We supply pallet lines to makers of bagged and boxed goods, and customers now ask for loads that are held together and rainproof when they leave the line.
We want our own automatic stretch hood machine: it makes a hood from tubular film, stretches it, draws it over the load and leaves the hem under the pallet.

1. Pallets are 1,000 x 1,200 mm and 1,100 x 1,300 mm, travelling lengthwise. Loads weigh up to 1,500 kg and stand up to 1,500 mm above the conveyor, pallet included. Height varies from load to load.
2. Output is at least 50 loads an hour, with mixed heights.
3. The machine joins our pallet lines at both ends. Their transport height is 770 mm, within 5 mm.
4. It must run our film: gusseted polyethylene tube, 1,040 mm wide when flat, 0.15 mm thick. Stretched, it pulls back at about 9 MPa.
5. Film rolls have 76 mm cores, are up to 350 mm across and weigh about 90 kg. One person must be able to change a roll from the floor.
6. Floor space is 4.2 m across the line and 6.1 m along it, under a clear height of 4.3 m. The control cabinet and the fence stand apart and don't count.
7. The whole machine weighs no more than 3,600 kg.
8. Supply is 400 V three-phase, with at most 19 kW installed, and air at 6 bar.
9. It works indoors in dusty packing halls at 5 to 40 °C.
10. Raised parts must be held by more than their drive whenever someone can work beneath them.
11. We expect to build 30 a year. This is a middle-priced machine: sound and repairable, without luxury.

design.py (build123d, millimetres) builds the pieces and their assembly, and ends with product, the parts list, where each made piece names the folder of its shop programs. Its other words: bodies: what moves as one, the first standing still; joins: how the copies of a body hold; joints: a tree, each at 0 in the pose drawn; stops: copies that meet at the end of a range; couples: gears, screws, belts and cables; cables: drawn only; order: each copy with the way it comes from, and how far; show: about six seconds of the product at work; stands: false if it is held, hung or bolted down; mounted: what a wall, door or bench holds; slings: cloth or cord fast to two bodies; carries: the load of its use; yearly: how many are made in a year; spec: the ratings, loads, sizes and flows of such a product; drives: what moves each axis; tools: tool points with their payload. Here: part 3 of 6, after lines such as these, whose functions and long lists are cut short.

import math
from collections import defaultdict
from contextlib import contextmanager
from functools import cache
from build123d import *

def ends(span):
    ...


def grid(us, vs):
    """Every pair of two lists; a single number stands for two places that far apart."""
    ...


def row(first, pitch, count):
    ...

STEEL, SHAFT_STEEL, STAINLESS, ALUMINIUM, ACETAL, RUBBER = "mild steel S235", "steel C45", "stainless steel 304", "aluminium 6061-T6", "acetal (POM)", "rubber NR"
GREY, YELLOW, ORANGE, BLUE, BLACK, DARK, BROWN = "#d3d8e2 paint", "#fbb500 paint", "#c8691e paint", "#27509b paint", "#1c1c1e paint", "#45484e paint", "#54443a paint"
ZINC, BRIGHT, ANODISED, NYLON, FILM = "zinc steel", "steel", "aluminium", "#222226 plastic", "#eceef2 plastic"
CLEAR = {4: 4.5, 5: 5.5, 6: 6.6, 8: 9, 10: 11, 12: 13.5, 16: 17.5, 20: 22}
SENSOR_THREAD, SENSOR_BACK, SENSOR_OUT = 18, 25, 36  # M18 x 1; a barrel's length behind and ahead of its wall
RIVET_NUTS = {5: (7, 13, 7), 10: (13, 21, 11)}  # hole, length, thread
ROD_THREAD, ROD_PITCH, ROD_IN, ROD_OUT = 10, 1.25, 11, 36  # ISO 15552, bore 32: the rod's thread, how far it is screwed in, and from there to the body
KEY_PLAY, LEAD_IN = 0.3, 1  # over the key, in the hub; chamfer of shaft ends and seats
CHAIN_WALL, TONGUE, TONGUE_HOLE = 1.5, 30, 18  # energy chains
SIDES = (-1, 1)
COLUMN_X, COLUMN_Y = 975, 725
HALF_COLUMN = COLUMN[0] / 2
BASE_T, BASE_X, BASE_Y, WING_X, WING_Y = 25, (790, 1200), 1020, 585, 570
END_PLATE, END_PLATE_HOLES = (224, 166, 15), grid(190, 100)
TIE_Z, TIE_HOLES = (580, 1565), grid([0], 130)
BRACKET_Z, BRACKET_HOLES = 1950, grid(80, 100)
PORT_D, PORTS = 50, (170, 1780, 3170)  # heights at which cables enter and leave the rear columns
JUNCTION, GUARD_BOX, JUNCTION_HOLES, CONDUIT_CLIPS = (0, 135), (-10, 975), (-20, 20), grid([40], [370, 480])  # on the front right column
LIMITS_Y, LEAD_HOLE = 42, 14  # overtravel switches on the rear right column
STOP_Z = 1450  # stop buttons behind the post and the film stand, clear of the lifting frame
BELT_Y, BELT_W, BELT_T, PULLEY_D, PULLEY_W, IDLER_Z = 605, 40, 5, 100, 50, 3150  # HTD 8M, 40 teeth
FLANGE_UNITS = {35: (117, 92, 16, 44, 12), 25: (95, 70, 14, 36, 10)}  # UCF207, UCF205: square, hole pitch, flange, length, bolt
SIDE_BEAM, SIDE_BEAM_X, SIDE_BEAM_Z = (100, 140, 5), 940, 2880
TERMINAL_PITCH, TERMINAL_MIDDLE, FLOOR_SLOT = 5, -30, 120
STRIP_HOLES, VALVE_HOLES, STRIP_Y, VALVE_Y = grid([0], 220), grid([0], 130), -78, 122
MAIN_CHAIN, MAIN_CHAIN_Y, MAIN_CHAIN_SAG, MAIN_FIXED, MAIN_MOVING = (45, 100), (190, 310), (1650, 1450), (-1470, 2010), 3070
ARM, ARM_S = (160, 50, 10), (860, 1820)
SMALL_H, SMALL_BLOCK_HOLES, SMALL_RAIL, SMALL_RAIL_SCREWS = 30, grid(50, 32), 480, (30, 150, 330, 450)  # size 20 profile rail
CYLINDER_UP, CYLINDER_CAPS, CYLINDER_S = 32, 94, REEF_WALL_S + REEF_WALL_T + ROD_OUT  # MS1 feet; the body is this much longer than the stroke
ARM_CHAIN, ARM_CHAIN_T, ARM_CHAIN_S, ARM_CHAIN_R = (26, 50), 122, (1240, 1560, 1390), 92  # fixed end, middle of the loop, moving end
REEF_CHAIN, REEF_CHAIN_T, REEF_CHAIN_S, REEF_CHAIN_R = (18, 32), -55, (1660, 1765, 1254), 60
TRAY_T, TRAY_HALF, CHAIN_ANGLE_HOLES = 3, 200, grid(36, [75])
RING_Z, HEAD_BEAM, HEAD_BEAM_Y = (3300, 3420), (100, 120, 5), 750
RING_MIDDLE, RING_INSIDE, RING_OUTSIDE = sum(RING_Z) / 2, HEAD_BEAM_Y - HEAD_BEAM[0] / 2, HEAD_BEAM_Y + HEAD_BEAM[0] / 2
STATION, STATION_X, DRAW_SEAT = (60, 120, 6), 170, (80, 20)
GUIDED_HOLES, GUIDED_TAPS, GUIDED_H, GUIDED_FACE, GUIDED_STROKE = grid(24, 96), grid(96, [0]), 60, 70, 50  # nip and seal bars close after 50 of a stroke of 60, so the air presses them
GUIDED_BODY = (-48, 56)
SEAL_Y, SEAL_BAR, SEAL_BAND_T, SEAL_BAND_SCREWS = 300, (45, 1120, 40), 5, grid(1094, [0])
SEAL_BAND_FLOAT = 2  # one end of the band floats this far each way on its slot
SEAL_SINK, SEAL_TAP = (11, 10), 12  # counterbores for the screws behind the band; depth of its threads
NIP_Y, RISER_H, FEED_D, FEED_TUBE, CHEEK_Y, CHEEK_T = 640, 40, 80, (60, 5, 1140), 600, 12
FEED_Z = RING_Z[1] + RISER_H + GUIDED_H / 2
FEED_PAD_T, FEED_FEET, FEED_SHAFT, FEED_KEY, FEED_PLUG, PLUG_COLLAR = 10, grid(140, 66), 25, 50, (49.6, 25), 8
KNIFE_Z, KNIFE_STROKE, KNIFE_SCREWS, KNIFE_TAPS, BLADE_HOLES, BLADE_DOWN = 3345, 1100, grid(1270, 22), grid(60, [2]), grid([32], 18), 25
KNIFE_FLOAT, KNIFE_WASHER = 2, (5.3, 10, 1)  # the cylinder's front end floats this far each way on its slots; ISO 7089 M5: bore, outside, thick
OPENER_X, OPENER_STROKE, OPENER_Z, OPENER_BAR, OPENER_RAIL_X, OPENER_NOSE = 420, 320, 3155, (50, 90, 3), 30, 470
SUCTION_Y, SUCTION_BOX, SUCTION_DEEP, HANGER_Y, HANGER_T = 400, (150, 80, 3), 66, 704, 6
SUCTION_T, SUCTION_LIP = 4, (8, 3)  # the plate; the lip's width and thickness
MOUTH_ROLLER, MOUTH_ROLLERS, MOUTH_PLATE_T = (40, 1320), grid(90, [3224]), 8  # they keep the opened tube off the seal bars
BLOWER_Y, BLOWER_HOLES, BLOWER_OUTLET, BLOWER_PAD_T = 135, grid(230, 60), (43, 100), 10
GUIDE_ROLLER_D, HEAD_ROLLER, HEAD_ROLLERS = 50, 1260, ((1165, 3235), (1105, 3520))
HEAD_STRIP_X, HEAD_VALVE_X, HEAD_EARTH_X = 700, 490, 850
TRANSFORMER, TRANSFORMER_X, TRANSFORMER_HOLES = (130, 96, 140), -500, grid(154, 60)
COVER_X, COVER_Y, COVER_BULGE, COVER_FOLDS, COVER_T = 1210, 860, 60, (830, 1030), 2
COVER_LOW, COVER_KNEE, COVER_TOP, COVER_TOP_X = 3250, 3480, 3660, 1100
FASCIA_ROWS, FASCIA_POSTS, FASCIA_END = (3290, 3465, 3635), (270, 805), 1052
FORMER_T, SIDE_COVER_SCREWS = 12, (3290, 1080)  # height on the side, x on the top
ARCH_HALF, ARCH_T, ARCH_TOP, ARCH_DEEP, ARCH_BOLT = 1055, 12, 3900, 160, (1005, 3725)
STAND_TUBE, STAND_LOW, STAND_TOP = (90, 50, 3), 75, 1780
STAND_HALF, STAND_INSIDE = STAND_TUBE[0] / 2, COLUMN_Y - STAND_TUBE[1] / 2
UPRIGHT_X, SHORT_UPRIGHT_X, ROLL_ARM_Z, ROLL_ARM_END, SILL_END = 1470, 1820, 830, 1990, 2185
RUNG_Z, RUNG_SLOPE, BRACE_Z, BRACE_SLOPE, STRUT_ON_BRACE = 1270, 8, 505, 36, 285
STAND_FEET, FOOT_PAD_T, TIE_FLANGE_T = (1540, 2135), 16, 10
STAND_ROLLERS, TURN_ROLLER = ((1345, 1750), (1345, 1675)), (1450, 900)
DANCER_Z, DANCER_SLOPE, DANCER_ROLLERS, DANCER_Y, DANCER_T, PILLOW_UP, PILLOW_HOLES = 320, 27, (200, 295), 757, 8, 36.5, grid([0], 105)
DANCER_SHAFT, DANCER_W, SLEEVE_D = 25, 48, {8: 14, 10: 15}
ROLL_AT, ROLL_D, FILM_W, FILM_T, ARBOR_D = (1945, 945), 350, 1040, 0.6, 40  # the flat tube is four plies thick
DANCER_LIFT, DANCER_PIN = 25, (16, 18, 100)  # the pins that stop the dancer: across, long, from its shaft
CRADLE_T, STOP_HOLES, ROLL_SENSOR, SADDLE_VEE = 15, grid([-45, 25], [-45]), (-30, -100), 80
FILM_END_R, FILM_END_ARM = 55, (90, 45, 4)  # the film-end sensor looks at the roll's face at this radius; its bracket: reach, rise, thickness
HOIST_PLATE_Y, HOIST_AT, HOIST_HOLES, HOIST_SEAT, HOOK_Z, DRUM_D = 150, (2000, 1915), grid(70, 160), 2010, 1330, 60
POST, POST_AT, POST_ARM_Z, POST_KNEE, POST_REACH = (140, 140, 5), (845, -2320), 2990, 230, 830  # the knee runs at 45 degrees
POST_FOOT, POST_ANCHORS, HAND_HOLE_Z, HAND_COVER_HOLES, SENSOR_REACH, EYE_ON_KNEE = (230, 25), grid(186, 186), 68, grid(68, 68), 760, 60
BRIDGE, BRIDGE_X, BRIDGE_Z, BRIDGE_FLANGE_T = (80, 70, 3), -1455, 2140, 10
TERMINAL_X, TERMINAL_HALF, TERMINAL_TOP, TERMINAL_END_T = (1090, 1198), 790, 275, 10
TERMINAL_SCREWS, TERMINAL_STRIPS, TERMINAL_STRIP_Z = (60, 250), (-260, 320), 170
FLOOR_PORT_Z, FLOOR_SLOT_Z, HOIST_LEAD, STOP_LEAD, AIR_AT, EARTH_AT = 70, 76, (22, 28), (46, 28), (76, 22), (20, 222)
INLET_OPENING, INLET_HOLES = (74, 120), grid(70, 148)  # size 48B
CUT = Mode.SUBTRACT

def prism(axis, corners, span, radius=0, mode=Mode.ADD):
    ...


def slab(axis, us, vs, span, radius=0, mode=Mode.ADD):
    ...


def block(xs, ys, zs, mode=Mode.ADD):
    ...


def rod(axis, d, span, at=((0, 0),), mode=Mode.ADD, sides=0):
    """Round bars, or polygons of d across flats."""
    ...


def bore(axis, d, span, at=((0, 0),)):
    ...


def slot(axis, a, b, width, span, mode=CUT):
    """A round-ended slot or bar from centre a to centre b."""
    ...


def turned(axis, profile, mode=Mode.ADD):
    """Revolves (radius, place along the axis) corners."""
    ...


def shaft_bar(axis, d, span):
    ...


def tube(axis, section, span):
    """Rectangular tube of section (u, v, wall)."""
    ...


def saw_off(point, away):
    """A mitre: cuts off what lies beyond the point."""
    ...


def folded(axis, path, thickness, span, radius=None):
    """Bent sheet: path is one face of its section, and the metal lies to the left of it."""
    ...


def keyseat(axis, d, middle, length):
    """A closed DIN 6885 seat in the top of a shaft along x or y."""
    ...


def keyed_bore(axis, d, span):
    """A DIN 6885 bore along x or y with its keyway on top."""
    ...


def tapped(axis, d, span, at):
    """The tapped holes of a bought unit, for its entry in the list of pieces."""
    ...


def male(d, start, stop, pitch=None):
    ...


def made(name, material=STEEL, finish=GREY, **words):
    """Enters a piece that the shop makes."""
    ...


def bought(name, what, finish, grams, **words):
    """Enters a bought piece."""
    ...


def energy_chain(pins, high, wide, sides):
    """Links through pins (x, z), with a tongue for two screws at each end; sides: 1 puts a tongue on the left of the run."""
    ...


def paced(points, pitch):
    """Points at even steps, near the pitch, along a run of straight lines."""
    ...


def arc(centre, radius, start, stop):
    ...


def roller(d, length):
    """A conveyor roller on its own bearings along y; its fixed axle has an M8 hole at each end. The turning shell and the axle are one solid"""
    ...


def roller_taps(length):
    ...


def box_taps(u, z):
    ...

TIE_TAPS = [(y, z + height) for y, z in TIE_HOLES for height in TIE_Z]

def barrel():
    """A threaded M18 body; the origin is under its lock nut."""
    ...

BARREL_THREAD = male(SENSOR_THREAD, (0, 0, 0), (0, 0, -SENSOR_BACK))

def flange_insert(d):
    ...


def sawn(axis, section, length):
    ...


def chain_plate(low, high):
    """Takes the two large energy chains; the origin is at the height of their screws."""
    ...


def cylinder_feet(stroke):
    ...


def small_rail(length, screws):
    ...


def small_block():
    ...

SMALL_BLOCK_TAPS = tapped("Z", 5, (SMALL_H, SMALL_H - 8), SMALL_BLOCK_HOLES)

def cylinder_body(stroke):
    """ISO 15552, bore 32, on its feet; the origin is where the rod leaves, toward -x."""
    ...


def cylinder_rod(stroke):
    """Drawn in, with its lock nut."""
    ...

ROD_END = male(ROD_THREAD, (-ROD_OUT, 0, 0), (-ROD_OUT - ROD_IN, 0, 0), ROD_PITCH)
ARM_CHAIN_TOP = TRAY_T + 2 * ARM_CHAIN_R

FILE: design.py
@made("Chain angle", STAINLESS, "stainless steel")
def make_chain_angle():
    """Stands on the arm's side, which is y = 0, and carries the chain's moving end."""
    middle = ARM_CHAIN_T - ARM[0] / 2
    with BuildPart() as angle:
        folded("X", [(middle + 30, ARM_CHAIN_TOP), (0, ARM_CHAIN_TOP), (0, 62)], 3, 56)
        bore("Y", CLEAR[6], (0, 3), CHAIN_ANGLE_HOLES)
        bore("Z", CLEAR[5], (ARM_CHAIN_TOP - 3, ARM_CHAIN_TOP), grid([0], [middle + t for t in ends(ARM_CHAIN[1] / 2)]))
    return angle.part


def lying_loop(size, stations, radius, pitch):
    """The origin is under the fixed end."""
    fixed, loop, moving = stations
    z = size[0] / 2
    return energy_chain(paced([(0, z)] + arc((loop - fixed, z + radius), radius, -90, 90) + [(moving - fixed, z + 2 * radius)], pitch), *size, (-1, 1))


@bought("Arm chain", "energy chain 26 x 50, radius 92", NYLON, 170, material="PA6", flexible=True)
def make_arm_chain():
    return lying_loop(ARM_CHAIN, ARM_CHAIN_S, ARM_CHAIN_R, 45)


@bought("Reef chain", "energy chain 18 x 32, radius 60", "#33363c plastic", 110, material="PA6", flexible=True)
def make_reef_chain():
    return lying_loop(REEF_CHAIN, REEF_CHAIN_S, REEF_CHAIN_R, 32)


# ---------------------------------------------------------------- head
def head_beam():
    _, high, wall = HEAD_BEAM
    with BuildPart() as beam:
        tube("X", HEAD_BEAM, 2 * (COLUMN_X + HALF_COLUMN))
        bore("Z", 5, (-high / 2, wall - high / 2), [(side * (OPENER_RAIL_X + x), 0) for x in SMALL_RAIL_SCREWS for side in SIDES])
    return beam.part


@made("Front head beam")
def make_front_head_beam():
    return head_beam()


@made("Rear head beam")
def make_rear_head_beam():
    _, high, wall = HEAD_BEAM
    with BuildPart() as beam:
        add(head_beam())
        bore("Z", 5, (high / 2 - wall, high / 2), [(HEAD_STRIP_X + y, x) for x, y in STRIP_HOLES] + [(HEAD_VALVE_X + y, x) for x, y in VALVE_HOLES] + [(TRANSFORMER_X + x, y) for x, y in TRANSFORMER_HOLES])
        bore("Z", 6, (high / 2 - wall, high / 2), [(HEAD_EARTH_X, 0)])
    return beam.part


@made("Head side beam")
def make_head_side_beam():
    with BuildPart() as beam:
        tube("Y", HEAD_BEAM, 2 * RING_INSIDE)
        bore("Z", CLEAR[16], HEAD_BEAM[1], grid([0], 2 * BELT_Y))
    return beam.part


@made("Draw bolt seat")
def make_draw_bolt_seat():
    """Leads the pull of a lift belt into the side beam's walls."""
    with BuildPart() as seat:
        block(DRAW_SEAT[0], DRAW_SEAT[0], (0, DRAW_SEAT[1]))
        bore("Z", CLEAR[16], (0, DRAW_SEAT[1]))
    return seat.part


@made("Head pad")
def make_head_pad():
    with BuildPart() as pad:
        slab("Z", *END_PLATE[:2], (-END_PLATE[2], 0), 8)
        bore("Z", 12, (-END_PLATE[2], 0), END_PLATE_HOLES)
    return pad.part


@made("Station beam")
def make_station_beam():
    wide, high, wall = STATION
    with BuildPart() as beam:
        tube("Y", STATION, 2 * RING_INSIDE)
        bore("Z", 6, (-high / 2, wall - high / 2), [(x, y + side * SEAL_Y) for x, y in GUIDED_HOLES for side in SIDES])
        bore("X", 5, (-wide / 2, wall - wide / 2), [(y, z + KNIFE_Z - RING_MIDDLE) for y, z in KNIFE_SCREWS])
    return beam.part


@made("Head tie")
def make_head_tie():
    """The origin is over the nose of the opener's cylinder."""
    _, high, wall = STATION
    with BuildPart() as tie:
        tube("X", STATION, (STATION_X + STATION[0] / 2 - OPENER_NOSE, COLUMN_X - HEAD_BEAM[0] / 2 - OPENER_NOSE))
        bore("Z", 6, (-high / 2, wall - high / 2), cylinder_feet(OPENER_STROKE))
    return tie.part


@made("Nip riser")
def make_nip_riser():
    with BuildPart() as riser:
        block(50, 120, (0, RISER_H))
        bore("Z", 6, (0, RISER_H), GUIDED_HOLES)
    return riser.part


@made("Feed cheek")
def make_feed_cheek():
    """The origin is on the feed roller, which drops into the slot."""
    foot, back, pitch = RING_Z[1] - FEED_Z, STATION_X + STATION[0] / 2 - FEED_D / 2, FLANGE_UNITS[FEED_SHAFT][1]
    with BuildPart() as cheek:
        prism("Y", [(-52, foot), (back, foot), (back, foot + 20), (52, 52), (-52, 52)], CHEEK_T, 4)
        slot("Y", (0, 0), (0, 80), 30, CHEEK_T)
        bore("Y", 10, CHEEK_T, grid(pitch, pitch))
    return cheek.part


@made("Feed pad")
def make_feed_pad():
    with BuildPart() as pad:
        slab("Z", 170, 90, (0, FEED_PAD_T), 5)
        bore("Z", 8, (0, FEED_PAD_T), FEED_FEET)
    return pad.part


@made("Feed tube", finish=BRIGHT)
def make_feed_tube():
    with BuildPart() as core:
        rod("Y", FEED_TUBE[0], FEED_TUBE[2])
        bore("Y", FEED_TUBE[0] - 2 * FEED_TUBE[1], FEED_TUBE[2])
    return core.part


@made("Feed sleeve", RUBBER, "black rubber")
def make_feed_sleeve():
    with BuildPart() as sleeve:
        rod("Y", FEED_D, 1100)
        bore("Y", FEED_TUBE[0], 1100)
    return sleeve.part


@made("Feed plug", finish=BRIGHT)
def make_feed_plug():
    """The origin is on the end of the tube."""
    outer, plug, deep = FEED_TUBE[0] / 2, FEED_PLUG[0] / 2, FEED_PLUG[1]
    with BuildPart() as end:
        turned("Y", [(0, -deep), (plug - LEAD_IN, -deep), (plug, LEAD_IN - deep), (plug, 0), (outer, 0), (outer, PLUG_COLLAR), (0, PLUG_COLLAR)])
        bore("Y", FEED_SHAFT, (-deep, PLUG_COLLAR))
    return end.part


@made("Feed shaft", finish=BRIGHT)
def make_feed_shaft():
    with BuildPart() as shaft:
        rod("Y", FEED_SHAFT, (-CHEEK_Y - 55, RING_OUTSIDE))
        keyseat("Y", FEED_SHAFT, HEAD_BEAM_Y, FEED_KEY)
    return shaft.part


FEED_MOTOR, FEED_FOOT = "worm gear motor 400 V 0.55 kW, 15:1, hollow shaft 25, with encoder", RING_Z[1] + FEED_PAD_T - FEED_Z


@bought("Feed motor", FEED_MOTOR, BLUE, 10500)
def make_feed_motor():
    worm = [(0, 50)]
    with BuildPart() as case:
        slab("Y", 116, (FEED_FOOT, 84), 86, 12)
        block(164, 86, (FEED_FOOT, FEED_FOOT + 10))
        rod("X", 70, (50, 90), worm)
        rod("X", 120, (90, 270), worm)
        rod("X", 128, (270, 335), worm)
        slab("X", (-100, -50), (15, 85), (130, 210), 5)
        bore("Y", 40.1, 86)
        bore("Y", 76.1, 30.1)
        bore("Z", CLEAR[8], (FEED_FOOT, FEED_FOOT + 10), FEED_FEET)
    return case.part


@bought("Feed motor output", FEED_MOTOR, BRIGHT, 1200)
def make_feed_motor_output():
    with BuildPart() as output:
        rod("Y", 40, 92)
        rod("Y", 76, 30)
        keyed_bore("Y", FEED_SHAFT, 92)
    return output.part


GUIDED = "guided pneumatic cylinder 40 x 60 with two reed switches"


@bought("Guided cylinder", GUIDED, ANODISED, 1400)
def make_guided_cylinder():
    with BuildPart() as body:
        slab("X", 120, GUIDED_H, GUIDED_BODY, 3)
        bore("X", 16.1, GUIDED_BODY, grid(60, [0]))
        bore("X", 16.1, (GUIDED_BODY[0], 0))
        bore("X", 40, (-38, 44))
        bore("Z", CLEAR[6], GUIDED_H, GUIDED_HOLES)
    return body.part


@bought("Guided plate", GUIDED, BRIGHT, 1100, threads=tapped("X", 6, (-GUIDED_FACE, 12 - GUIDED_FACE), GUIDED_TAPS))
def make_guided_plate():
    with BuildPart() as plate:
        slab("X", 118, 44, (-GUIDED_FACE, 12 - GUIDED_FACE), 3)
        rod("X", 16, (-GUIDED_FACE, 42), grid((-30, 0, 30), [0]))
        rod("X", 39.9, (22, 42))
        bore("X", 6, (-GUIDED_FACE, 12 - GUIDED_FACE), GUIDED_TAPS)
    return plate.part


NIP_HOLES = [(y + side * NIP_Y, z) for y, z in GUIDED_TAPS for side in SIDES]


@bought("Nip roller", "rubber-covered idler roller 80 x 1120 on sealed bearings, square axle 20", "black rubber", 11000)
def make_nip_roller():
    """Its rubber is drawn as pressed, and the turning shell and the axle are one solid"""
    with BuildPart() as nip:
        rod("Y", FEED_D - 2 * FILM_T, 1120)
        block(20, 2 * NIP_Y + 120, 20)
        bore("X", CLEAR[6], 20, NIP_HOLES)
    return nip.part


SEAL_HOLES = [(y + side * SEAL_Y, z) for y, z in GUIDED_TAPS for side in SIDES]


@made("Seal bar", ALUMINIUM, ANODISED)
def make_seal_bar():
    """The origin is on its face."""
    deep, long, high = SEAL_BAR
    with BuildPart() as bar:
        block((0, deep), long, high)
        bore("X", CLEAR[6], (0, deep), SEAL_HOLES)
        bore("X", SEAL_SINK[0], (0, SEAL_SINK[1]), SEAL_HOLES)
        bore("X", 5, (0, SEAL_TAP), SEAL_BAND_SCREWS)
    return bar.part


@bought("Seal band", "impulse sealing band 48 V 1500 W on an insulating carrier slotted at one end, PTFE cover, with thermocouple and thermal cut-out", "#a9814a plastic", 300)
def make_seal_band():
    """A round hole at one end locates it; the slot at the other lets it float."""
    (slot_y, slot_z), fixed = SEAL_BAND_SCREWS
    with BuildPart() as band:
        block((-SEAL_BAND_T, 0), 1070, 16)
        block((-1.5, 0), SEAL_BAR[1] - 4, 16)
        bore("X", CLEAR[5], (-1.5, 0), [fixed])
        slot("X", (slot_y - SEAL_BAND_FLOAT, slot_z), (slot_y + SEAL_BAND_FLOAT, slot_z), CLEAR[5], (-1.5, 0))
    return band.part


@bought("Seal transformer", "impulse sealing transformer 400 V to 48 V, 3 kVA for 3 s a minute, with fused secondaries and thermal cut-out", DARK, 11000)
def make_seal_transformer():
    wide, deep, high = TRANSFORMER
    with BuildPart() as case:
        slab("Z", wide + 44, deep - 12, (0, 3), 5)
        slab("Y", wide, (3, high), deep, 8)
        bore("Z", CLEAR[5], (0, 3), TRANSFORMER_HOLES)
    return case.part


@made("Mouth roller plate")
def make_mouth_roller_plate():
    """Hangs under the two station beams; the origin is on their underside."""
    top, (x, z) = STATION_X + STATION[0] / 2, MOUTH_ROLLERS[1]
    half = [(top, 0, 0), (top, -20), (x + 20, z - RING_Z[0] - 16)]
    with BuildPart() as plate:
        prism("Y", half + [(-u, *rest) for u, *rest in half[::-1]], MOUTH_PLATE_T, 10)
        bore("Y", CLEAR[8], MOUTH_PLATE_T, [(x, z - RING_Z[0]) for x, z in MOUTH_ROLLERS])
    return plate.part


@bought("Mouth roller", "guide roller 40 x 1312, aluminium, sealed bearings, axle tapped M8", ANODISED, 1300, threads=roller_taps(MOUTH_ROLLER[1]))
def make_mouth_roller():
    return roller(*MOUTH_ROLLER)


RODLESS = "rodless pneumatic cylinder 25 x 1100, cushioned, with two reed switches, mounting holes slotted at one end"


@bought("Knife cylinder", RODLESS, ANODISED, 3400)
def make_knife_cylinder():
    """The origin is on the face that is screwed to the beam. Round holes in the rear end cap locate it, and the front one has slots."""
    with BuildPart() as body:
        slab("Y", (-40, 0), 40, KNIFE_STROKE + 200, 3)
        bore("Y", 25, KNIFE_STROKE + 104, [(-20, 0)])
        block((-40, -20), KNIFE_STROKE + 104, 6.1, CUT)
        bore("X", CLEAR[5], (-40, 0), [(y, z) for y, z in KNIFE_SCREWS if y > 0])
        for y, z in KNIFE_SCREWS:
            if y < 0:
                slot("X", (y - KNIFE_FLOAT, z), (y + KNIFE_FLOAT, z), CLEAR[5], (-40, 0))
    return body.part


@bought("Knife washer", "ISO7089 M5", ZINC, 0.44)
def make_knife_washer():
    hole, outside, thick = KNIFE_WASHER
    with BuildPart() as washer:
        rod("Z", outside, (0, thick))
        bore("Z", hole, (0, thick))
    return washer.part


@bought("Knife slider", RODLESS, ANODISED, 350, threads=tapped("X", 5, (-60, -50), KNIFE_TAPS))
def make_knife_slider():
    with BuildPart() as slider:
        block((-60, -40.1), 100, 34)
        block((-45, -20), 80, 6)
        rod("Y", 24.9, 100, [(-20, 0)])
        bore("X", 5, (-60, -50), KNIFE_TAPS)
    return slider.part


SLIDER_FACE, KNIFE_ARM_T = STATION_X - STATION[0] / 2 - 60, 4


@made("Knife arm", STAINLESS, "stainless steel")
def make_knife_arm():
    """The origin is in the plane of the film, level with the cylinder."""
    with BuildPart() as arm:
        folded("Y", [(22, -BLADE_DOWN - KNIFE_ARM_T), (SLIDER_FACE, -BLADE_DOWN - KNIFE_ARM_T), (SLIDER_FACE, 14)], KNIFE_ARM_T, 80)
        bore("X", CLEAR[5], (SLIDER_FACE - KNIFE_ARM_T, SLIDER_FACE), KNIFE_TAPS)
        bore("Z", 4, (-BLADE_DOWN - KNIFE_ARM_T, -BLADE_DOWN), BLADE_HOLES)
    return arm.part


@bought("Blade", "spear-point film blade, hardened, both edges ground", BRIGHT, 11, material="stainless steel 420")
def make_blade():
    with BuildPart() as blade:
        prism("Z", [(40, -17), (40, 17), (14, 17), (-22, 0), (14, -17)], (0, 1))
        for side in SIDES:
            saw_off((-22, 0, 0.1), Vector(-17, side * 36, 0).normalized() + Vector(0, 0, 3))
        bore("Z", CLEAR[4], (0, 1), BLADE_HOLES)
    return blade.part


@bought("Opener rail", "profile rail guide HGH20HA, rail 480", BRIGHT, 1020)
def make_opener_rail():
    return small_rail(SMALL_RAIL, SMALL_RAIL_SCREWS)


@bought("Opener block", "profile rail guide HGH20HA, rail 480", "#d8d2c4 steel", 390, threads=SMALL_BLOCK_TAPS)
def make_opener_block():
    return small_block()


@made("Opener bar")
def make_opener_bar():
    """It is the duct from the blower to the two suction boxes."""
    half, wall = OPENER_BAR[0] / 2, OPENER_BAR[2]
    with BuildPart() as bar:
        tube("Y", OPENER_BAR, 2 * HANGER_Y)
        bore("X", 40, (-half, wall - half), grid(2 * SUCTION_Y, [0]))
        bore("X", 40, (half - wall, half), [(BLOWER_Y, 0)])
    return bar.part


@made("Blower pad")
def make_blower_pad():
    with BuildPart() as pad:
        slab("X", 256, 84, (0, BLOWER_PAD_T), 5)
        bore("X", 40, (0, BLOWER_PAD_T))
        bore("X", 6, (0, BLOWER_PAD_T), BLOWER_HOLES)
    return pad.part


HANGER_TOP = RING_Z[0] - SMALL_H - OPENER_Z


@made("Opener hanger")
def make_opener_hanger():
    """Closes the end of the bar, which is the origin."""
    with BuildPart() as hanger:
        folded("X", [(HEAD_BEAM_Y - HANGER_Y + 28, HANGER_TOP), (0, HANGER_TOP), (0, -OPENER_BAR[1] / 2 - 2)], HANGER_T, 72, 9)
        bore("Z", CLEAR[5], (HANGER_TOP - HANGER_T, HANGER_TOP), [(x, y + HEAD_BEAM_Y - HANGER_Y) for x, y in SMALL_BLOCK_HOLES])
    return hanger.part


@made("Opener lug")
def make_opener_lug():
    rod_z = RING_Z[0] - CYLINDER_UP - OPENER_Z - OPENER_BAR[1] / 2
    with BuildPart() as lug:
        prism("X", [(-40, 0), (40, 0), (18, rod_z + 18, 10), (-18, rod_z + 18, 10)], (-12, 0))
        bore("X", ROD_THREAD, (-12, 0), [(0, rod_z)])
    return lug.part


@made("Suction box")
def make_suction_box():
    return sawn("X", SUCTION_BOX, (-SUCTION_DEEP, 0))


@made("Suction plate")
def make_suction_plate():
    with BuildPart() as plate:
        slab("X", *SUCTION_BOX[:2], (-SUCTION_T, 0), 5)
        bore("X", 9, (-SUCTION_T, 0), grid(row(-54, 18, 7), row(-18, 18, 3)))
    return plate.part


@made("Suction lip", RUBBER, "black rubber")
def make_suction_lip():
    """The film seals on it, so 70 mbar act on its whole opening: 60 N."""
    wide, thick = SUCTION_LIP
    with BuildPart() as lip:
        slab("X", *SUCTION_BOX[:2], (-thick, 0), 5)
        slab("X", SUCTION_BOX[0] - 2 * wide, SUCTION_BOX[1] - 2 * wide, (-thick, 0), 5, CUT)
    return lip.part


@bought("Blower", "side-channel blower 400 V 200 W, 70 mbar, flanged inlet", "#b4bab6 aluminium", 6500)
def make_blower():
    with BuildPart() as blower:
        slab("X", 250, 80, (0, 8), 8)
        turned("X", [(0, 8), (70, 8), (100, 20, 12), (100, 66, 12), (70, 78), (55, 78), (55, 190, 8), (0, 190)])
        slab("X", 60, (-85, -40), (100, 165), 5)
        bore("X", 40, (0, BLOWER_OUTLET[0]))
        bore("Y", 30, (0, BLOWER_OUTLET[1]), [(BLOWER_OUTLET[0], 0)])
        bore("X", CLEAR[6], (0, 8), BLOWER_HOLES)
    return blower.part


OPENER_CYLINDER, OPENER_LUG_X = "pneumatic cylinder ISO 15552, 32 x 320, cushioned, with feet and two reed switches", OPENER_NOSE - ROD_OUT


@bought("Opener cylinder", OPENER_CYLINDER, ANODISED, 1300)
def make_opener_cylinder():
    return cylinder_body(OPENER_STROKE)


@bought("Opener piston", OPENER_CYLINDER, BRIGHT, 430, threads=ROD_END)
def make_opener_piston():
    return cylinder_rod(OPENER_STROKE)


@made("Head roller bracket")
def make_head_roller_bracket():
    """The origin is on the side beam's outer face."""
    x0 = COLUMN_X + HEAD_BEAM[0] / 2
    corners = [(x0, 3305, 0), (1100, 3305, 10), (1125, 3205, 10), (1195, 3205, 10), (1195, 3440, 10), (1135, 3550, 10), (1070, 3550, 10), (x0, 3415, 0)]
    with BuildPart() as bracket:
        prism("Y", [(x - x0, z - RING_MIDDLE, r) for x, z, r in corners], 8)
        bore("Y", CLEAR[8], 8, [(x - x0, z - RING_MIDDLE) for x, z in HEAD_ROLLERS])
    return bracket.part


@bought("Head roller", "guide roller 50 x 1252, stainless, sealed bearings, axle tapped M8", "polished stainless steel", 4200, threads=roller_taps(HEAD_ROLLER))
def make_head_roller():
    return roller(GUIDE_ROLLER_D, HEAD_ROLLER)


def former(ear):
    """Gives the side cover its shape; the origin is at the cover's lower edge. The ear holds the arch."""
    side, top, inner = -COVER_T, COVER_TOP - COVER_T - COVER_LOW, ARCH_BOLT[0] - 40 - COVER_X
    up, bolt = ARCH_BOLT[1] + 25 - COVER_LOW, (ARCH_BOLT[0] - COVER_X, ARCH_BOLT[1] - COVER_LOW)
    crown = [(inner + 80, top, 0), (inner + 80, up), (inner, up)] if ear else [(inner, top)]
    with BuildPart() as plate:
        prism("Y", [(inner, 55), (-60, 55), (-50, 15), (side, 15), (side, COVER_KNEE - COVER_LOW - 4), (COVER_TOP_X - COVER_X - 4, top), *crown], FORMER_T, 4)
        bore("Y", 80, FORMER_T, [(-90, 170)])
        bore("X", 5, (side - 12, side), [(0, SIDE_COVER_SCREWS[0] - COVER_LOW)])
        bore("Z", 5, (top - 12, top), [(SIDE_COVER_SCREWS[1] - COVER_X, 0)])
        if ear:
            bore("Y", 12, FORMER_T, [bolt])
    return plate.part


@made("Front former")
def make_front_former():
    return former(True)


@made("Rear former")
def make_rear_former():
    return former(False)


def fascia_post(deep):
    """The origin is at the fascia's lower edge, on its inner face."""
    with BuildPart() as post:
        prism("X", [(0, 22), (0, 400), (-25, 400), (-deep, 170), (-deep, 55), (-25, 22)], 10, 3)
        bore("Y", 5, (-12, 0), grid([0], [z - COVER_LOW for z in FASCIA_ROWS]))
    return post.part


@made("Fascia post")
def make_fascia_post():
    return fascia_post(COVER_Y + COVER_BULGE - COVER_T - RING_OUTSIDE)


@made("Fascia end post")
def make_fascia_end_post():
    return fascia_post(COVER_Y - COVER_T - RING_OUTSIDE - FORMER_T)


FASCIA_SCREWS = [(side * x, y, z) for side in SIDES for x, y, rows in ((FASCIA_POSTS[0], COVER_BULGE, FASCIA_ROWS[::2]), (FASCIA_POSTS[1], COVER_BULGE, FASCIA_ROWS), (FASCIA_END, 0, FASCIA_ROWS)) for z in rows]


@made("Fascia")
def make_fascia():
    """The rear one; its middle stands proud of its ends."""
    half = [(COVER_FOLDS[0], COVER_BULGE), (COVER_FOLDS[1], 0), (COVER_X, 0)]
    with BuildPart() as sheet:
        folded("Z", half[::-1] + [(-x, y) for x, y in half], COVER_T, (0, COVER_TOP - COVER_LOW))
        for side in SIDES:
            saw_off((side * COVER_X, 0, COVER_KNEE - COVER_LOW), (side * (COVER_TOP - COVER_KNEE), 0, COVER_X - COVER_TOP_X))
        bore("Y", CLEAR[5], (-COVER_T, COVER_BULGE), [(x, z - COVER_LOW) for x, _, z in FASCIA_SCREWS])
    return sheet.part


@made("Side cover")
def make_side_cover():
    top, rows = COVER_TOP - COVER_LOW, ends(2 * RING_OUTSIDE + FORMER_T)
    with BuildPart() as sheet:
        folded("Y", [(0, 0), (0, COVER_KNEE - COVER_LOW), (COVER_TOP_X - COVER_X, top), (COVER_TOP_X - COVER_X - 38, top)], COVER_T, 2 * (COVER_Y - COVER_T))
        bore("X", CLEAR[5], (-COVER_T, 0), grid(rows, [SIDE_COVER_SCREWS[0] - COVER_LOW]))
        bore("Z", CLEAR[5], (top - COVER_T, top), grid([SIDE_COVER_SCREWS[1] - COVER_X], rows))
    return sheet.part


@made("Arch")
def make_arch():
    """The origin is level with the top of the covers."""
    rise, shoulder, spring = ARCH_TOP - COVER_TOP, 100, 800
    with BuildPart() as arch:
        with BuildSketch(Plane.XZ) as bow:
            with BuildLine():
                ThreePointArc((-ARCH_HALF, shoulder), (0, rise), (ARCH_HALF, shoulder))
                ThreePointArc((-spring, 2), (0, rise - ARCH_DEEP), (spring, 2))
                for side in SIDES:
                    Polyline((side * spring, 2), (side * ARCH_HALF, 2), (side * ARCH_HALF, shoulder))
            make_face()
            fillet(bow.vertices().group_by(Axis.Y)[-1], 35)
        extrude(amount=ARCH_T / 2, both=True)
        bore("Y", CLEAR[12], ARCH_T, grid(2 * ARCH_BOLT[0], [ARCH_BOLT[1] - COVER_TOP]) + [(0, rise - 60)])
    return arch.part


@bought("Arch washer", "washer ISO 7093 M12, 37 x 3", ZINC, 22)
def make_arch_washer():
    with BuildPart() as washer:
        rod("Z", 37, (0, 3))
        bore("Z", 13, (0, 3))
    return washer.part


# ---------------------------------------------------------------- film stand
UPRIGHT_FACE = UPRIGHT_X + STAND_HALF
MEMBER = (STAND_TUBE[1], STAND_TUBE[0], STAND_TUBE[2])  # the same tube, lying along x


def member(length, start=0, stop=0):
    """Along x from the origin; its ends lean by these angles."""
    with BuildPart() as bar:
        tube("X", MEMBER, (-100, length + 100))
        for x, out, lean in ((0, -1, start), (length, 1, stop)):
            saw_off((x, 0, 0), (out * math.cos(math.radians(lean)), 0, out * math.sin(math.radians(lean))))
    return bar.part


@made("Stand upright")
def make_stand_upright():
    with BuildPart() as upright:
        tube("Z", STAND_TUBE, (0, STAND_TOP - STAND_LOW))
        bore("X", SLEEVE_D[10], STAND_TUBE[0], [(y, z + DANCER_Z - STAND_LOW) for y, z in PILLOW_HOLES])
        bore("Y", SLEEVE_D[8], STAND_TUBE[1], [(TURN_ROLLER[0] - UPRIGHT_X, TURN_ROLLER[1] - STAND_LOW)])
        bore("X", RIVET_NUTS[10][0], (-STAND_HALF, STAND_TUBE[2] - STAND_HALF), [(y, z - STAND_LOW) for y, z in TIE_TAPS])
    return upright.part


def sleeve(axis, bolt, length):
    """Keeps a through bolt from crushing the upright."""
    with BuildPart() as bush:
        rod(axis, SLEEVE_D[bolt], length)
        bore(axis, CLEAR[bolt], length)
    return bush.part


@made("Long sleeve")
def make_long_sleeve():
    return sleeve("X", 10, STAND_TUBE[0])


@made("Short sleeve")
def make_short_sleeve():
    return sleeve("Y", 8, STAND_TUBE[1])


@made("Stand short upright")
def make_stand_short_upright():
    _, deep, wall = STAND_TUBE
    with BuildPart() as upright:
        tube("Z", STAND_TUBE, (0, STAND_TOP - ROLL_ARM_Z - 3 * STAND_HALF))
        bore("Y", RIVET_NUTS[5][0], (deep / 2 - wall, deep / 2), box_taps(0, STOP_Z - ROLL_ARM_Z - STAND_HALF))  # for the stop button
    return upright.part


@made("Stand top bar")
def make_stand_top_bar():
    return member(SHORT_UPRIGHT_X - UPRIGHT_X)


@made("Stand rung")
def make_stand_rung():
    return member((SHORT_UPRIGHT_X - STAND_HALF - UPRIGHT_FACE) / math.cos(math.radians(RUNG_SLOPE)), -RUNG_SLOPE, -RUNG_SLOPE)


@made("Roll arm")
def make_roll_arm():
    with BuildPart() as arm:
        tube("X", MEMBER, (0, ROLL_ARM_END - UPRIGHT_FACE))
        bore("Y", RIVET_NUTS[5][0], STAND_TUBE[1], [(ROLL_AT[0] + ROLL_SENSOR[0] + x - UPRIGHT_FACE, ROLL_AT[1] + ROLL_SENSOR[1] - ROLL_ARM_Z) for x in JUNCTION_HOLES])
    return arm.part


SINE, COSINE = math.sin(math.radians(BRACE_SLOPE)), math.cos(math.radians(BRACE_SLOPE))


@made("Stand brace")
def make_stand_brace():
    return member((ROLL_ARM_Z - STAND_HALF - BRACE_Z) / SINE, -BRACE_SLOPE, 90 - BRACE_SLOPE)


@made("Stand strut")
def make_stand_strut():
    """Square to the brace, down to the sill."""
    return member((BRACE_Z + STRUT_ON_BRACE * SINE - STAND_HALF * COSINE - STAND_LOW - STAND_TUBE[0]) / COSINE, 0, -BRACE_SLOPE)


@made("Stand sill")
def make_stand_sill():
    with BuildPart() as sill:
        tube("X", MEMBER, (0, SILL_END - UPRIGHT_FACE))
        bore("Z", CLEAR[16], (-STAND_HALF, STAND_TUBE[2] - STAND_HALF), [(x - UPRIGHT_FACE, 0) for x in STAND_FEET])
    return sill.part


@made("Stand foot pad")
def make_stand_foot_pad():
    with BuildPart() as pad:
        block(50, 40, (-FOOT_PAD_T, 0))
        bore("Z", 16, (-FOOT_PAD_T, 0))
    return pad.part


@bought("Stand foot", "levelling foot 120, M16 x 90, rubber sole, with lock nut", BLACK, 900, threads=male(16, (0, 0, 115), (0, 0, STAND_LOW - FOOT_PAD_T)))
def make_stand_foot():
    with BuildPart() as foot:
        turned("Z", [(0, 0), (60, 0), (60, 28, 8), (14, 38), (0, 38)])
        rod("Z", 19, (36, 46), sides=6)
        rod("Z", 24, (STAND_LOW - FOOT_PAD_T - 8, STAND_LOW - FOOT_PAD_T), sides=6)
        rod("Z", 16, (0, 115))
    return foot.part


@made("Stand cross bar")
def make_stand_cross_bar():
    return sawn("Y", MEMBER, 2 * STAND_INSIDE)


@made("Stand tie")
def make_stand_tie():
    return member(UPRIGHT_X - STAND_HALF - COLUMN_X - HALF_COLUMN - 2 * TIE_FLANGE_T)


@made("Tie flange")
def make_tie_flange():
    with BuildPart() as flange:
        slab("X", 70, 160, (0, TIE_FLANGE_T), 6)
        bore("X", CLEAR[10], (0, TIE_FLANGE_T), TIE_HOLES)
    return flange.part


@bought("Tube plug", "ribbed plug for tube 90 x 50 x 3", "#d3d8e2 plastic", 28, material="LDPE")
def make_tube_plug():
    """Its ribs, 1 wider than the tube's bore, are drawn pressed flat"""
    with BuildPart() as plug:
        slab("X", *MEMBER[:2], (0, 3), 4.5)
        tube("X", (MEMBER[0] - 2 * MEMBER[2], MEMBER[1] - 2 * MEMBER[2], 2), (-15, 0))
    return plug.part


@made("Stand roller bracket")
def make_stand_roller_bracket():
    """The origin is on the upright's inner face, at the top."""
    x0 = UPRIGHT_X - STAND_HALF
    with BuildPart() as bracket:
        prism("Y", [(0, -5), (-108, -5, 15), (-108, -130, 15), (0, -130)], 8)
        bore("Y", CLEAR[8], 8, [(x + spare - x0, z - STAND_TOP) for x, z in STAND_ROLLERS for spare in (0, 48)])
    return bracket.part


@bought("Stand roller", "guide roller 50 x 1392, sealed bearings, axle tapped M8", DARK, 4600, threads=roller_taps(2 * STAND_INSIDE))
def make_stand_roller():
    return roller(GUIDE_ROLLER_D, 2 * STAND_INSIDE)


@bought("Dancer roller", "light guide roller 50 x 1506, aluminium tube 50 x 2, sealed bearings, stub axles tapped M8", ANODISED, 1600, threads=roller_taps(2 * DANCER_Y))
def make_dancer_roller():
    return roller(GUIDE_ROLLER_D, 2 * DANCER_Y)


@made("Dancer shaft", SHAFT_STEEL, BRIGHT)
def make_dancer_shaft():
    with BuildPart() as shaft:
        rod("Y", DANCER_SHAFT, 2 * DANCER_Y)
        for side in SIDES:
            bore("Y", 8, (side * DANCER_Y, side * (DANCER_Y - 18)))
    return shaft.part


@made("Dancer arm", ALUMINIUM)
def make_dancer_arm():
    """With its rollers it weighs 8 N m about its shaft: 18 N in the web lift it, and it takes up 190 mm when the feed stops."""
    with BuildPart() as arm:
        slot("Y", (0, 0), (-DANCER_ROLLERS[1], 0), DANCER_W, DANCER_T, Mode.ADD)
        bore("Y", CLEAR[8], DANCER_T, [(-x, 0) for x in (0, *DANCER_ROLLERS)])
    return arm.part


@made("Dancer pin")
def make_dancer_pin():
    with BuildPart() as pin:
        rod("Y", DANCER_PIN[0], DANCER_PIN[1])
    return pin.part


PILLOW = "pillow block bearing UCP205 with clamp collar"


@bought("Pillow block", PILLOW, "#9a9ea6 paint", 620)
def make_pillow_block():
    with BuildPart() as housing:
        slab("X", 38, 140, (-PILLOW_UP, 14 - PILLOW_UP), 10)
        rod("Y", 70, 26)
        block((-PILLOW_UP, 0), 26, 70)
        bore("Y", 35.1, 38)
        bore("Y", 49.1, 16.1)
        bore("X", CLEAR[10], (-PILLOW_UP, 0), PILLOW_HOLES)
    return housing.part


@bought("Pillow insert", PILLOW, BRIGHT, 200)
def make_pillow_insert():
    return flange_insert(DANCER_SHAFT)


def cradle_plate():
    """The origin is on the arbor."""
    with BuildPart() as plate:
        slab("Y", (-70, 44), (ROLL_ARM_Z + STAND_HALF - ROLL_AT[1], 25), CRADLE_T, 3)
        bore("Y", CLEAR[8], CRADLE_T, STOP_HOLES)
    return plate.part


@made("Roll cradle")
def make_roll_cradle():
    with BuildPart() as cradle:
        add(cradle_plate())
        slot("Y", (0, 0), (0, 60), ARBOR_D + 6, CRADLE_T)
    return cradle.part


@made("Brake saddle", ACETAL, "#e6e6e0 plastic")
def make_brake_saddle():
    """The arbor wedges in its vee, whose drag holds the web at 37 N from a full roll and 28 N from an empty one"""
    lean, half = math.radians(SADDLE_VEE / 2), ARBOR_D / 2 + 6
    apex = -ARBOR_D / 2 / math.sin(lean)
    flank = [(half, apex + half / math.tan(lean)), (half, 60)]
    with BuildPart() as saddle:
        add(cradle_plate())
        prism("Y", [(0, apex, 6), *flank, *[(-x, z) for x, z in flank[::-1]]], CRADLE_T, mode=CUT)
    return saddle.part


@bought("Saddle washer", "washer ISO 7093 M8, 24 x 2", ZINC, 6)
def make_saddle_washer():
    with BuildPart() as washer:
        rod("Z", 24, (0, 2))
        bore("Z", 8.4, (0, 2))
    return washer.part

@made("Film end bracket")
def make_film_end_bracket():
    """The origin is on the roll arm's inner face."""
    reach, rise, thick = FILM_END_ARM
    with BuildPart() as bracket:
        folded("X", [(0, 0), (reach, 0), (reach, rise + 16)], thick, 36)
        bore("Y", SENSOR_THREAD, (reach - thick, reach), [(0, rise)])
    return bracket.part


@made("Arbor stop", finish=BLACK)
def make_arbor_stop():
    """Flared at the top, to lead the arbor in."""
    with BuildPart() as stop:
        folded("X", [(22, 88), (0, 45), (0, -66)], 3, (-68, 48))
        fillet(stop.edges().filter_by(lambda edge: edge.length < 4 and edge.center().Z > 80), 15)
        bore("Y", CLEAR[8], (0, 3), [(-10 + side * 35, -45) for side in SIDES])
    return stop.part


@bought("Arbor", "air shaft with expanding clamp leaves for 76 mm cores, ground journals 40", BRIGHT, 19000)
def make_arbor():
    with BuildPart() as arbor:
        shaft_bar("Y", ARBOR_D, 2 * (COLUMN_Y + STAND_TUBE[1] / 2 - 1))
        rod("Y", 76, FILM_W + 100)
    return arbor.part


@bought("Film roll", "roll of gusseted stretch hood film, 1040 wide, on a 76 mm core", FILM, 87000, material="LDPE", prop=True)
def make_film_roll():
    with BuildPart() as roll:
        rod("Y", ROLL_D, FILM_W)
        bore("Y", 76, FILM_W)
    return roll.part


PIVOT = (UPRIGHT_FACE + PILLOW_UP, DANCER_Z)
DANCER_AT = [(PIVOT[0] - x * math.cos(math.radians(DANCER_SLOPE)), PIVOT[1] - x * math.sin(math.radians(DANCER_SLOPE))) for x in DANCER_ROLLERS]


def film_face(lift):
    """One face of the web as straight runs, and the circles that they touch: off the roll, round each roller in turn, and down out of the nip."""
    r = GUIDE_ROLLER_D / 2
    wheels = [(ROLL_AT, ROLL_D / 2, 1), (TURN_ROLLER, r, 1), (DANCER_AT[0], r, -1), (DANCER_AT[1], r, -1), (STAND_ROLLERS[1], r, 1), (STAND_ROLLERS[0], r, 1), (HEAD_ROLLERS[0], r, -1), (HEAD_ROLLERS[1], r, 1), ((FEED_D / 2, FEED_Z), FEED_D / 2, 1)]
    circles = [(Vector(*centre), hand * (radius + FILM_T / 2) + lift) for centre, radius, hand in wheels]
    runs = []
    for (a, ra), (b, rb) in zip(circles, circles[1:]):
        angle = math.atan2((b - a).Y, (b - a).X) + math.asin((ra - rb) / (b - a).length)
        right = Vector(math.sin(angle), -math.cos(angle))
        runs.append((a + right * ra, b + right * rb))
    last, radius = circles[-1]
    runs.append((last - Vector(radius, 0), Vector(last.X - radius, KNIFE_Z - BLADE_DOWN + 8)))
    return runs, circles


@bought("Film web", "gusseted stretch hood film, 1040 wide", FILM, 2700, material="LDPE", prop=True, flexible=True)
def make_film_web():
    with BuildPart() as web:
        with BuildSketch(Plane.XZ):
            with BuildLine():
                faces = [film_face(side * FILM_T / 2)[0] for side in SIDES]
                for runs in faces:
                    for (a, b), following in zip(runs, runs[1:] + [None]):
                        Line(a, b)
                        if following:
                            TangentArc(b, following[0], tangent=b - a)
                Line(faces[0][0][0], faces[1][0][0])
                Line(faces[0][-1][1], faces[1][-1][1])
            make_face()
        extrude(amount=FILM_W / 2, both=True)
    return web.part


@made("Hoist plate")
def make_hoist_plate():
    """The origin is over the upright."""
    seat = HOIST_SEAT - STAND_TOP
    with BuildPart() as plate:
        prism("Y", [(-50, 0, 0), (385, 0, 0), (385, 75), (445, seat), (615, seat, 0), (615, seat + 50), (260, seat + 50), (-50, 105)], 10, 15)
        bore("Y", 90, 10, [(112, 95)])
        bore("Y", 115, 10, [(308, 158)])
    return plate.part


@made("Hoist seat")
def make_hoist_seat():
    with BuildPart() as seat:
        slab("Z", 130, 2 * HOIST_PLATE_Y + 40, (-10, 0), 5)
        bore("Z", CLEAR[8], (-10, 0), HOIST_HOLES)
    return seat.part


HOIST, HOIST_TOP = "electric rope hoist 200 kg, brake motor 230 V 480 W, with limit switch", HOIST_SEAT - 10 - HOIST_AT[1]


@bought("Hoist body", HOIST, "#e9a810 paint", 4500, threads=tapped("Z", 8, (HOIST_TOP, HOIST_TOP - 12), HOIST_HOLES))
def make_hoist_body():
    with BuildPart() as body:
        slab("Y", 140, (-20, HOIST_TOP), (-110, 130), 8)
        rod("Y", 130, (-110, 170))
        block(128, (-60, 80), (-70, 70), CUT)
        block(150, (-60, 80), (-70, 10), CUT)
        bore("Y", 20.1, (-80, 100))
        bore("Z", 8, (HOIST_TOP - 12, HOIST_TOP), HOIST_HOLES)
    return body.part


@bought("Hoist motor", HOIST, "#2c2e31 paint", 5500)
def make_hoist_motor():
    with BuildPart() as motor:
        turned("Y", [(0, -110), (66, -110), (66, -235), (70, -235), (70, -290, 18), (0, -290)])
        slab("Y", 110, (-135, -58), (-250, -130), 8)  # capacitor and terminal box
        for radius in (18, 32, 46):
            with BuildSketch(Plane.XZ.offset(290)):
                Circle(radius + 3)
                Circle(radius - 3, mode=CUT)
            extrude(amount=-3, mode=CUT)
    return motor.part


@bought("Hoist drum", HOIST, BRIGHT, 2400)
def make_hoist_drum():
    with BuildPart() as drum:
        rod("Y", 20, (-79.9, 99.9))
        rod("Y", DRUM_D, (-59.9, 79.9))
        for span in ((-59.9, -55), (75, 79.9)):
            rod("Y", 110, span)
    return drum.part


@bought("Hoist hook", "safety hook 200 kg with rope weight and limit disc", ZINC, 650)
def make_hoist_hook():
    """The origin is where the rope ends."""
    with BuildPart() as hook:
        turned("Z", [(0, 170), (4, 170), (4, 165), (40, 162), (40, 158), (4, 155), (4, 10), (16, -5), (16, -50), (8, -62), (0, -62)])
        with BuildSketch(Plane.XZ):
            with Locations((0, -92)):
                Circle(36)
                Circle(20, mode=CUT)
            with Locations((26, -76)):
                Rectangle(40, 18, rotation=30, mode=CUT)
        extrude(amount=8, both=True)
    return hook.part


@bought("Pendant", "hoist pendant with up, down and stop buttons", "#f0b030 plastic", 250)
def make_pendant():
    with BuildPart() as pendant:
        slab("Y", 55, (-135, 0), 44, 10)
        rod("Y", 24, (-27, 0), grid([0], (-35, -70, -105)))
    return pendant.part


@bought("Junction box", "sensor junction box 24 V, with cable glands", "#d9d6cc plastic", 120)
def make_junction_box():
    """Sits on a wall at y = 0."""
    with BuildPart() as box:
        slab("Y", 56, 50, (-36, 0), 5)
        bore("Y", CLEAR[5], (-36, 0), grid(JUNCTION_HOLES, [0]))
        bore("Y", 10, (-36, -6), grid(JUNCTION_HOLES, [0]))
    return box.part


# ---------------------------------------------------------------- measuring post
MITRE = math.radians(22.5)
POST_LENGTH, KNEE_LENGTH = POST_ARM_Z - POST_KNEE - POST_FOOT[1], POST_KNEE * math.sqrt(2)


@made("Post", finish=YELLOW)
def make_post():
    front, rear = ((side * POST[1] / 2, side * (POST[1] / 2 - POST[2])) for side in SIDES)
    with BuildPart() as post:
        tube("Z", POST, (0, POST_LENGTH + 100))
        saw_off((0, 0, POST_LENGTH), (-math.sin(MITRE), 0, math.cos(MITRE)))
        bore("Y", 50, front, [(0, HAND_HOLE_Z)])
        bore("Y", LEAD_HOLE, rear, grid([0], (HAND_HOLE_Z, STOP_Z - POST_FOOT[1])))  # ways for the cables of sensor and stop button
        bore("Y", 5, front, [(x, z + HAND_HOLE_Z) for x, z in HAND_COVER_HOLES])
        bore("Y", 5, rear, box_taps(0, STOP_Z - POST_FOOT[1]))
    return post.part


@made("Post knee", finish=YELLOW)
def make_post_knee():
    with BuildPart() as knee:
        tube("Z", POST, (-100, KNEE_LENGTH + 100))
        saw_off((0, 0, 0), (-math.sin(MITRE), 0, -math.cos(MITRE)))
        saw_off((0, 0, KNEE_LENGTH), (-math.sin(MITRE), 0, math.cos(MITRE)))
    return knee.part


@made("Post arm", finish=YELLOW)
def make_post_arm():
    with BuildPart() as arm:
        tube("X", POST, (POST_KNEE - POST_REACH, 100))
        saw_off((0, 0, 0), (math.cos(MITRE), 0, -math.sin(MITRE)))
        bore("Z", SENSOR_THREAD, (-POST[0] / 2, POST[2] - POST[0] / 2), [(POST_KNEE - SENSOR_REACH, 0)])
    return arm.part


@made("Post cap", finish=YELLOW)
def make_post_cap():
    with BuildPart() as cap:
        slab("X", *POST[:2], (-4, 0), 1.5 * POST[2])
    return cap.part


@made("Post foot", finish=YELLOW)
def make_post_foot():
    with BuildPart() as foot:
        slab("Z", POST_FOOT[0], POST_FOOT[0], (0, POST_FOOT[1]), 12)
        bore("Z", CLEAR[12], (0, POST_FOOT[1]), POST_ANCHORS)
        bore("Z", 60, (0, POST_FOOT[1]))
    return foot.part


@made("Lifting eye", finish=YELLOW)
def make_lifting_eye():
    with BuildPart() as eye:
        prism("Y", [(0, -34), (82, -28, 27), (82, 28, 27), (0, 34)], 12)
        bore("Y", 26, 12, [(54, 0)])
    return eye.part


@made("Hand hole cover", STAINLESS, "#9a8672 steel")
def make_hand_hole_cover():
    with BuildPart() as cover:
        slab("Y", 86, 86, (-2, 0), 4)
        bore("Y", CLEAR[5], (-2, 0), HAND_COVER_HOLES)
    return cover.part


@bought("Post anchor", "floor anchor bolt M12 with washer head, cut at the floor", ZINC, 45, threads=male(12, (0, 0, 0), (0, 0, -POST_FOOT[1])))
def make_post_anchor():
    with BuildPart() as anchor:
        rod("Z", 12, (-POST_FOOT[1], 0))
        rod("Z", 26, (0, 2.5))
        rod("Z", 18, (2.5, 13), sides=6)
        rod("Z", 12, (0, 22))
    return anchor.part


@bought("Height sensor", "ultrasonic distance sensor M18 x 1, 24 V, range 3 m", "#4c4650 plastic", 90, threads=male(SENSOR_THREAD, (0, 0, 50), (0, 0, 0)))
def make_height_sensor():
    with BuildPart() as sensor:
        turned("Z", [(0, 50), (9, 50), (9, -20), (18, -26), (18, -50, 3), (0, -50)])
        rod("Z", 24, (-5, 0), sides=6)
    return sensor.part


# ---------------------------------------------------------------- chain bridge and terminal box
@made("Bridge flange")
def make_bridge_flange():
    with BuildPart() as flange:
        slab("X", 120, 150, (-BRIDGE_FLANGE_T, 0), 6)
        bore("X", CLEAR[10], (-BRIDGE_FLANGE_T, 0), BRACKET_HOLES)
    return flange.part


@made("Bridge bracket")
def make_bridge_bracket():
    """The origin is on the middle of its flange."""
    top = BRIDGE_Z - BRACKET_Z
    with BuildPart() as bracket:
        prism("Y", [(0, -90, 0), (0, 130, 0), (-210, 130), (-275, top), (-540, top), (-540, 130), (-375, -90)], 8, 10)
    return bracket.part


@made("Bridge bar")
def make_bridge_bar():
    return sawn("Y", BRIDGE, 2 * COLUMN_Y + 8)


@made("Bridge plate")
def make_bridge_plate():
    return chain_plate(-22, BRIDGE_Z - MAIN_FIXED[1] - TONGUE_HOLE)


def hanging_loop(sag):
    """The origin is under the fixed end's screws; it hangs from there and rises to the frame."""
    high = MAIN_CHAIN[0]
    reach = -SIDE_BEAM_X - SIDE_BEAM[0] / 2 - 6 - MAIN_FIXED[0] - high
    centre = (high / 2 + reach / 2, sag + reach / 2 - MAIN_FIXED[1])
    return energy_chain(paced([(high / 2, 0)] + arc(centre, reach / 2, 180, 360) + [(high / 2 + reach, MAIN_MOVING - MAIN_FIXED[1])], 65), *MAIN_CHAIN, (-1, -1))


@bought("Power chain", "energy chain 45 x 100, radius 210, 2025 long", NYLON, 900, material="PA6", flexible=True)
def make_power_chain():
    return hanging_loop(MAIN_CHAIN_SAG[0])


@bought("Signal chain", "energy chain 45 x 100, radius 210, 2425 long", NYLON, 1000, material="PA6", flexible=True)
def make_signal_chain():
    return hanging_loop(MAIN_CHAIN_SAG[1])


TERMINAL_H, TERMINAL_W = TERMINAL_TOP - BASE_T, TERMINAL_X[1] - TERMINAL_X[0]


@made("Terminal box wall")
def make_terminal_box_wall():
    with BuildPart() as wall:
        block((0, 3), 2 * (TERMINAL_HALF - TERMINAL_END_T), (0, TERMINAL_H - 2))
        bore("X", PORT_D, (0, 3), [(COLUMN_Y, PORTS[0] - BASE_T)])
        bore("X", LEAD_HOLE, (0, 3), [(-COLUMN_Y, PORTS[0] - BASE_T)])
        for y in TERMINAL_STRIPS:
            slot("X", *[(y + TERMINAL_MIDDLE + end, FLOOR_SLOT_Z - BASE_T) for end in ends(FLOOR_SLOT)], PORT_D, (0, 3))
        bore("X", CLEAR[5], (0, 3), [(y + middle, TERMINAL_STRIP_Z - BASE_T) for _, y in STRIP_HOLES for middle in TERMINAL_STRIPS])
    return wall.part


def terminal_box_end(inlet):
    with BuildPart() as end:
        prism("Y", [(0, 0), (TERMINAL_W - 2, 0), (TERMINAL_W - 2, TERMINAL_H - 2, 4), (0, TERMINAL_H - 2)], TERMINAL_END_T)
        bore("X", 5, (TERMINAL_W - 14, TERMINAL_W - 2), grid([0], [z - BASE_T for z in TERMINAL_SCREWS]))
        if inlet:
            slab("Y", *[(middle / 2 - size / 2, middle / 2 + size / 2) for middle, size in zip((TERMINAL_W, TERMINAL_H), INLET_OPENING)], TERMINAL_END_T, 6, CUT)
            bore("Y", LEAD_HOLE, TERMINAL_END_T, [HOIST_LEAD, STOP_LEAD])
            bore("Y", SENSOR_THREAD, TERMINAL_END_T, [AIR_AT])
            bore("Y", 6, TERMINAL_END_T, [EARTH_AT] + [(x + TERMINAL_W / 2, z + TERMINAL_H / 2) for x, z in INLET_HOLES])
    return end.part


@made("Terminal box end")
def make_terminal_box_end():
    return terminal_box_end(False)


@made("Terminal box inlet end")
def make_terminal_box_inlet_end():
    return terminal_box_end(True)


@made("Terminal box cover")
def make_terminal_box_cover():
    with BuildPart() as cover:
        folded("Y", [(TERMINAL_W, 1), (TERMINAL_W, TERMINAL_H), (0, TERMINAL_H)], 2, 2 * TERMINAL_HALF + 10)
        bore("X", CLEAR[5], (TERMINAL_W - 2, TERMINAL_W), grid(2 * TERMINAL_HALF - TERMINAL_END_T, [z - BASE_T for z in TERMINAL_SCREWS]))
    return cover.part


@bought("Inlet", "keyed modular industrial connector, size 48B, 500 V: five modules of 3 x 40 A and 4 x 10 A, two double modules of 20 x 16 A, three of 25 signal contacts, earth contacts", "#8c9096 aluminium", 1300)
def make_inlet():
    wide, high = INLET_OPENING
    with BuildPart() as inlet:
        slab("Y", 90, 165, (0, 5), 6)
        slab("Y", wide + 10, high + 10, (5, 35), 6)
        slab("Y", wide - 2, high - 2, (-25, 0), 6)
        slab("Y", wide, high, (14, 35), 4, CUT)
        bore("Y", CLEAR[6], (0, 5), INLET_HOLES)
    return inlet.part


@bought("Air coupling", "bulkhead air coupling M18 x 1, 10 bar, with a Y-piece for two 12 mm hoses", ZINC, 90, threads=BARREL_THREAD)
def make_air_coupling():
    return barrel()


@bought("Earth lug", "ring terminal M6 for 10 mm2, with toothed washer", "tin copper", 5, material="copper")
def make_earth_lug():
    with BuildPart() as lug:  # on a spot that is kept free of paint
        rod("Y", 12, (-2, 0))
        block(8, (-2, 0), (-14, 0))
        rod("Z", 8, (-24, -12), [(0, -4)])
        bore("Y", CLEAR[6], (-2, 0))
    return lug.part


@bought("Conduit clip", "conduit clip 16", ZINC, 8)
def make_conduit_clip():
    with BuildPart() as clip:
        block((-8, 26), (-1.5, 0), 12)
        rod("Z", 19, 12, [(17, -9.5)])
        bore("Z", 16.4, 12, [(17, -9.7)])
        bore("Y", CLEAR[5], (-1.5, 0))
    return clip.part


# ---------------------------------------------------------------- laying out: every copy with its place, body, joins and step of assembly
places, bodies, order = defaultdict(list), {"ground": []}, []
joins, joints, couples, drives, stops, slings, cables, mounted = [], [], [], [], [], [], [], []
frames, step_lists = [Location()], [order]
CORNERS = grid(SIDES, SIDES)
TRAVEL = 200


def spot(*point):
    """A point of the subassembly in hand, in the machine's coordinates."""
    return [round(v, 3) for v in (frames[-1] * Pos(*point)).position]


def heading(way):
    return [round(b - a, 4) for a, b in zip(frames[-1].position, (frames[-1] * Pos(Vector(way).normalized())).position)]


def facing(point, z_way, x_way=None):
    return Plane(point, x_dir=x_way, z_dir=z_way).location


def half_turn(side):
    """What stands on the negative side is its opposite number, turned about z."""
    return Rot(0, 0, 0 if side > 0 else 180)


def copy_of(piece, at, body):
    places[piece].append(frames[-1] * at)
    name = f"{piece}-{len(places[piece])}"
    bodies.setdefault(body, []).append(name)
    return name


def step(names, way):
    """way: the side that they come from, a list of moves from their place outward, or the word for what is laid in place."""
    if isinstance(way, str):
        how = {"in_place": way}
    elif isinstance(way, list):
        how = {"path": [[v * Vector(move).length for v in heading(move)] for move in way]}
    else:
        how = {"from": heading(way), "travel": TRAVEL if Vector(way).length < 2 else Vector(way).length}
    step_lists[-1].append({"put": names, **how})


def far(way, travel):
    return tuple(Vector(way).normalized() * travel)
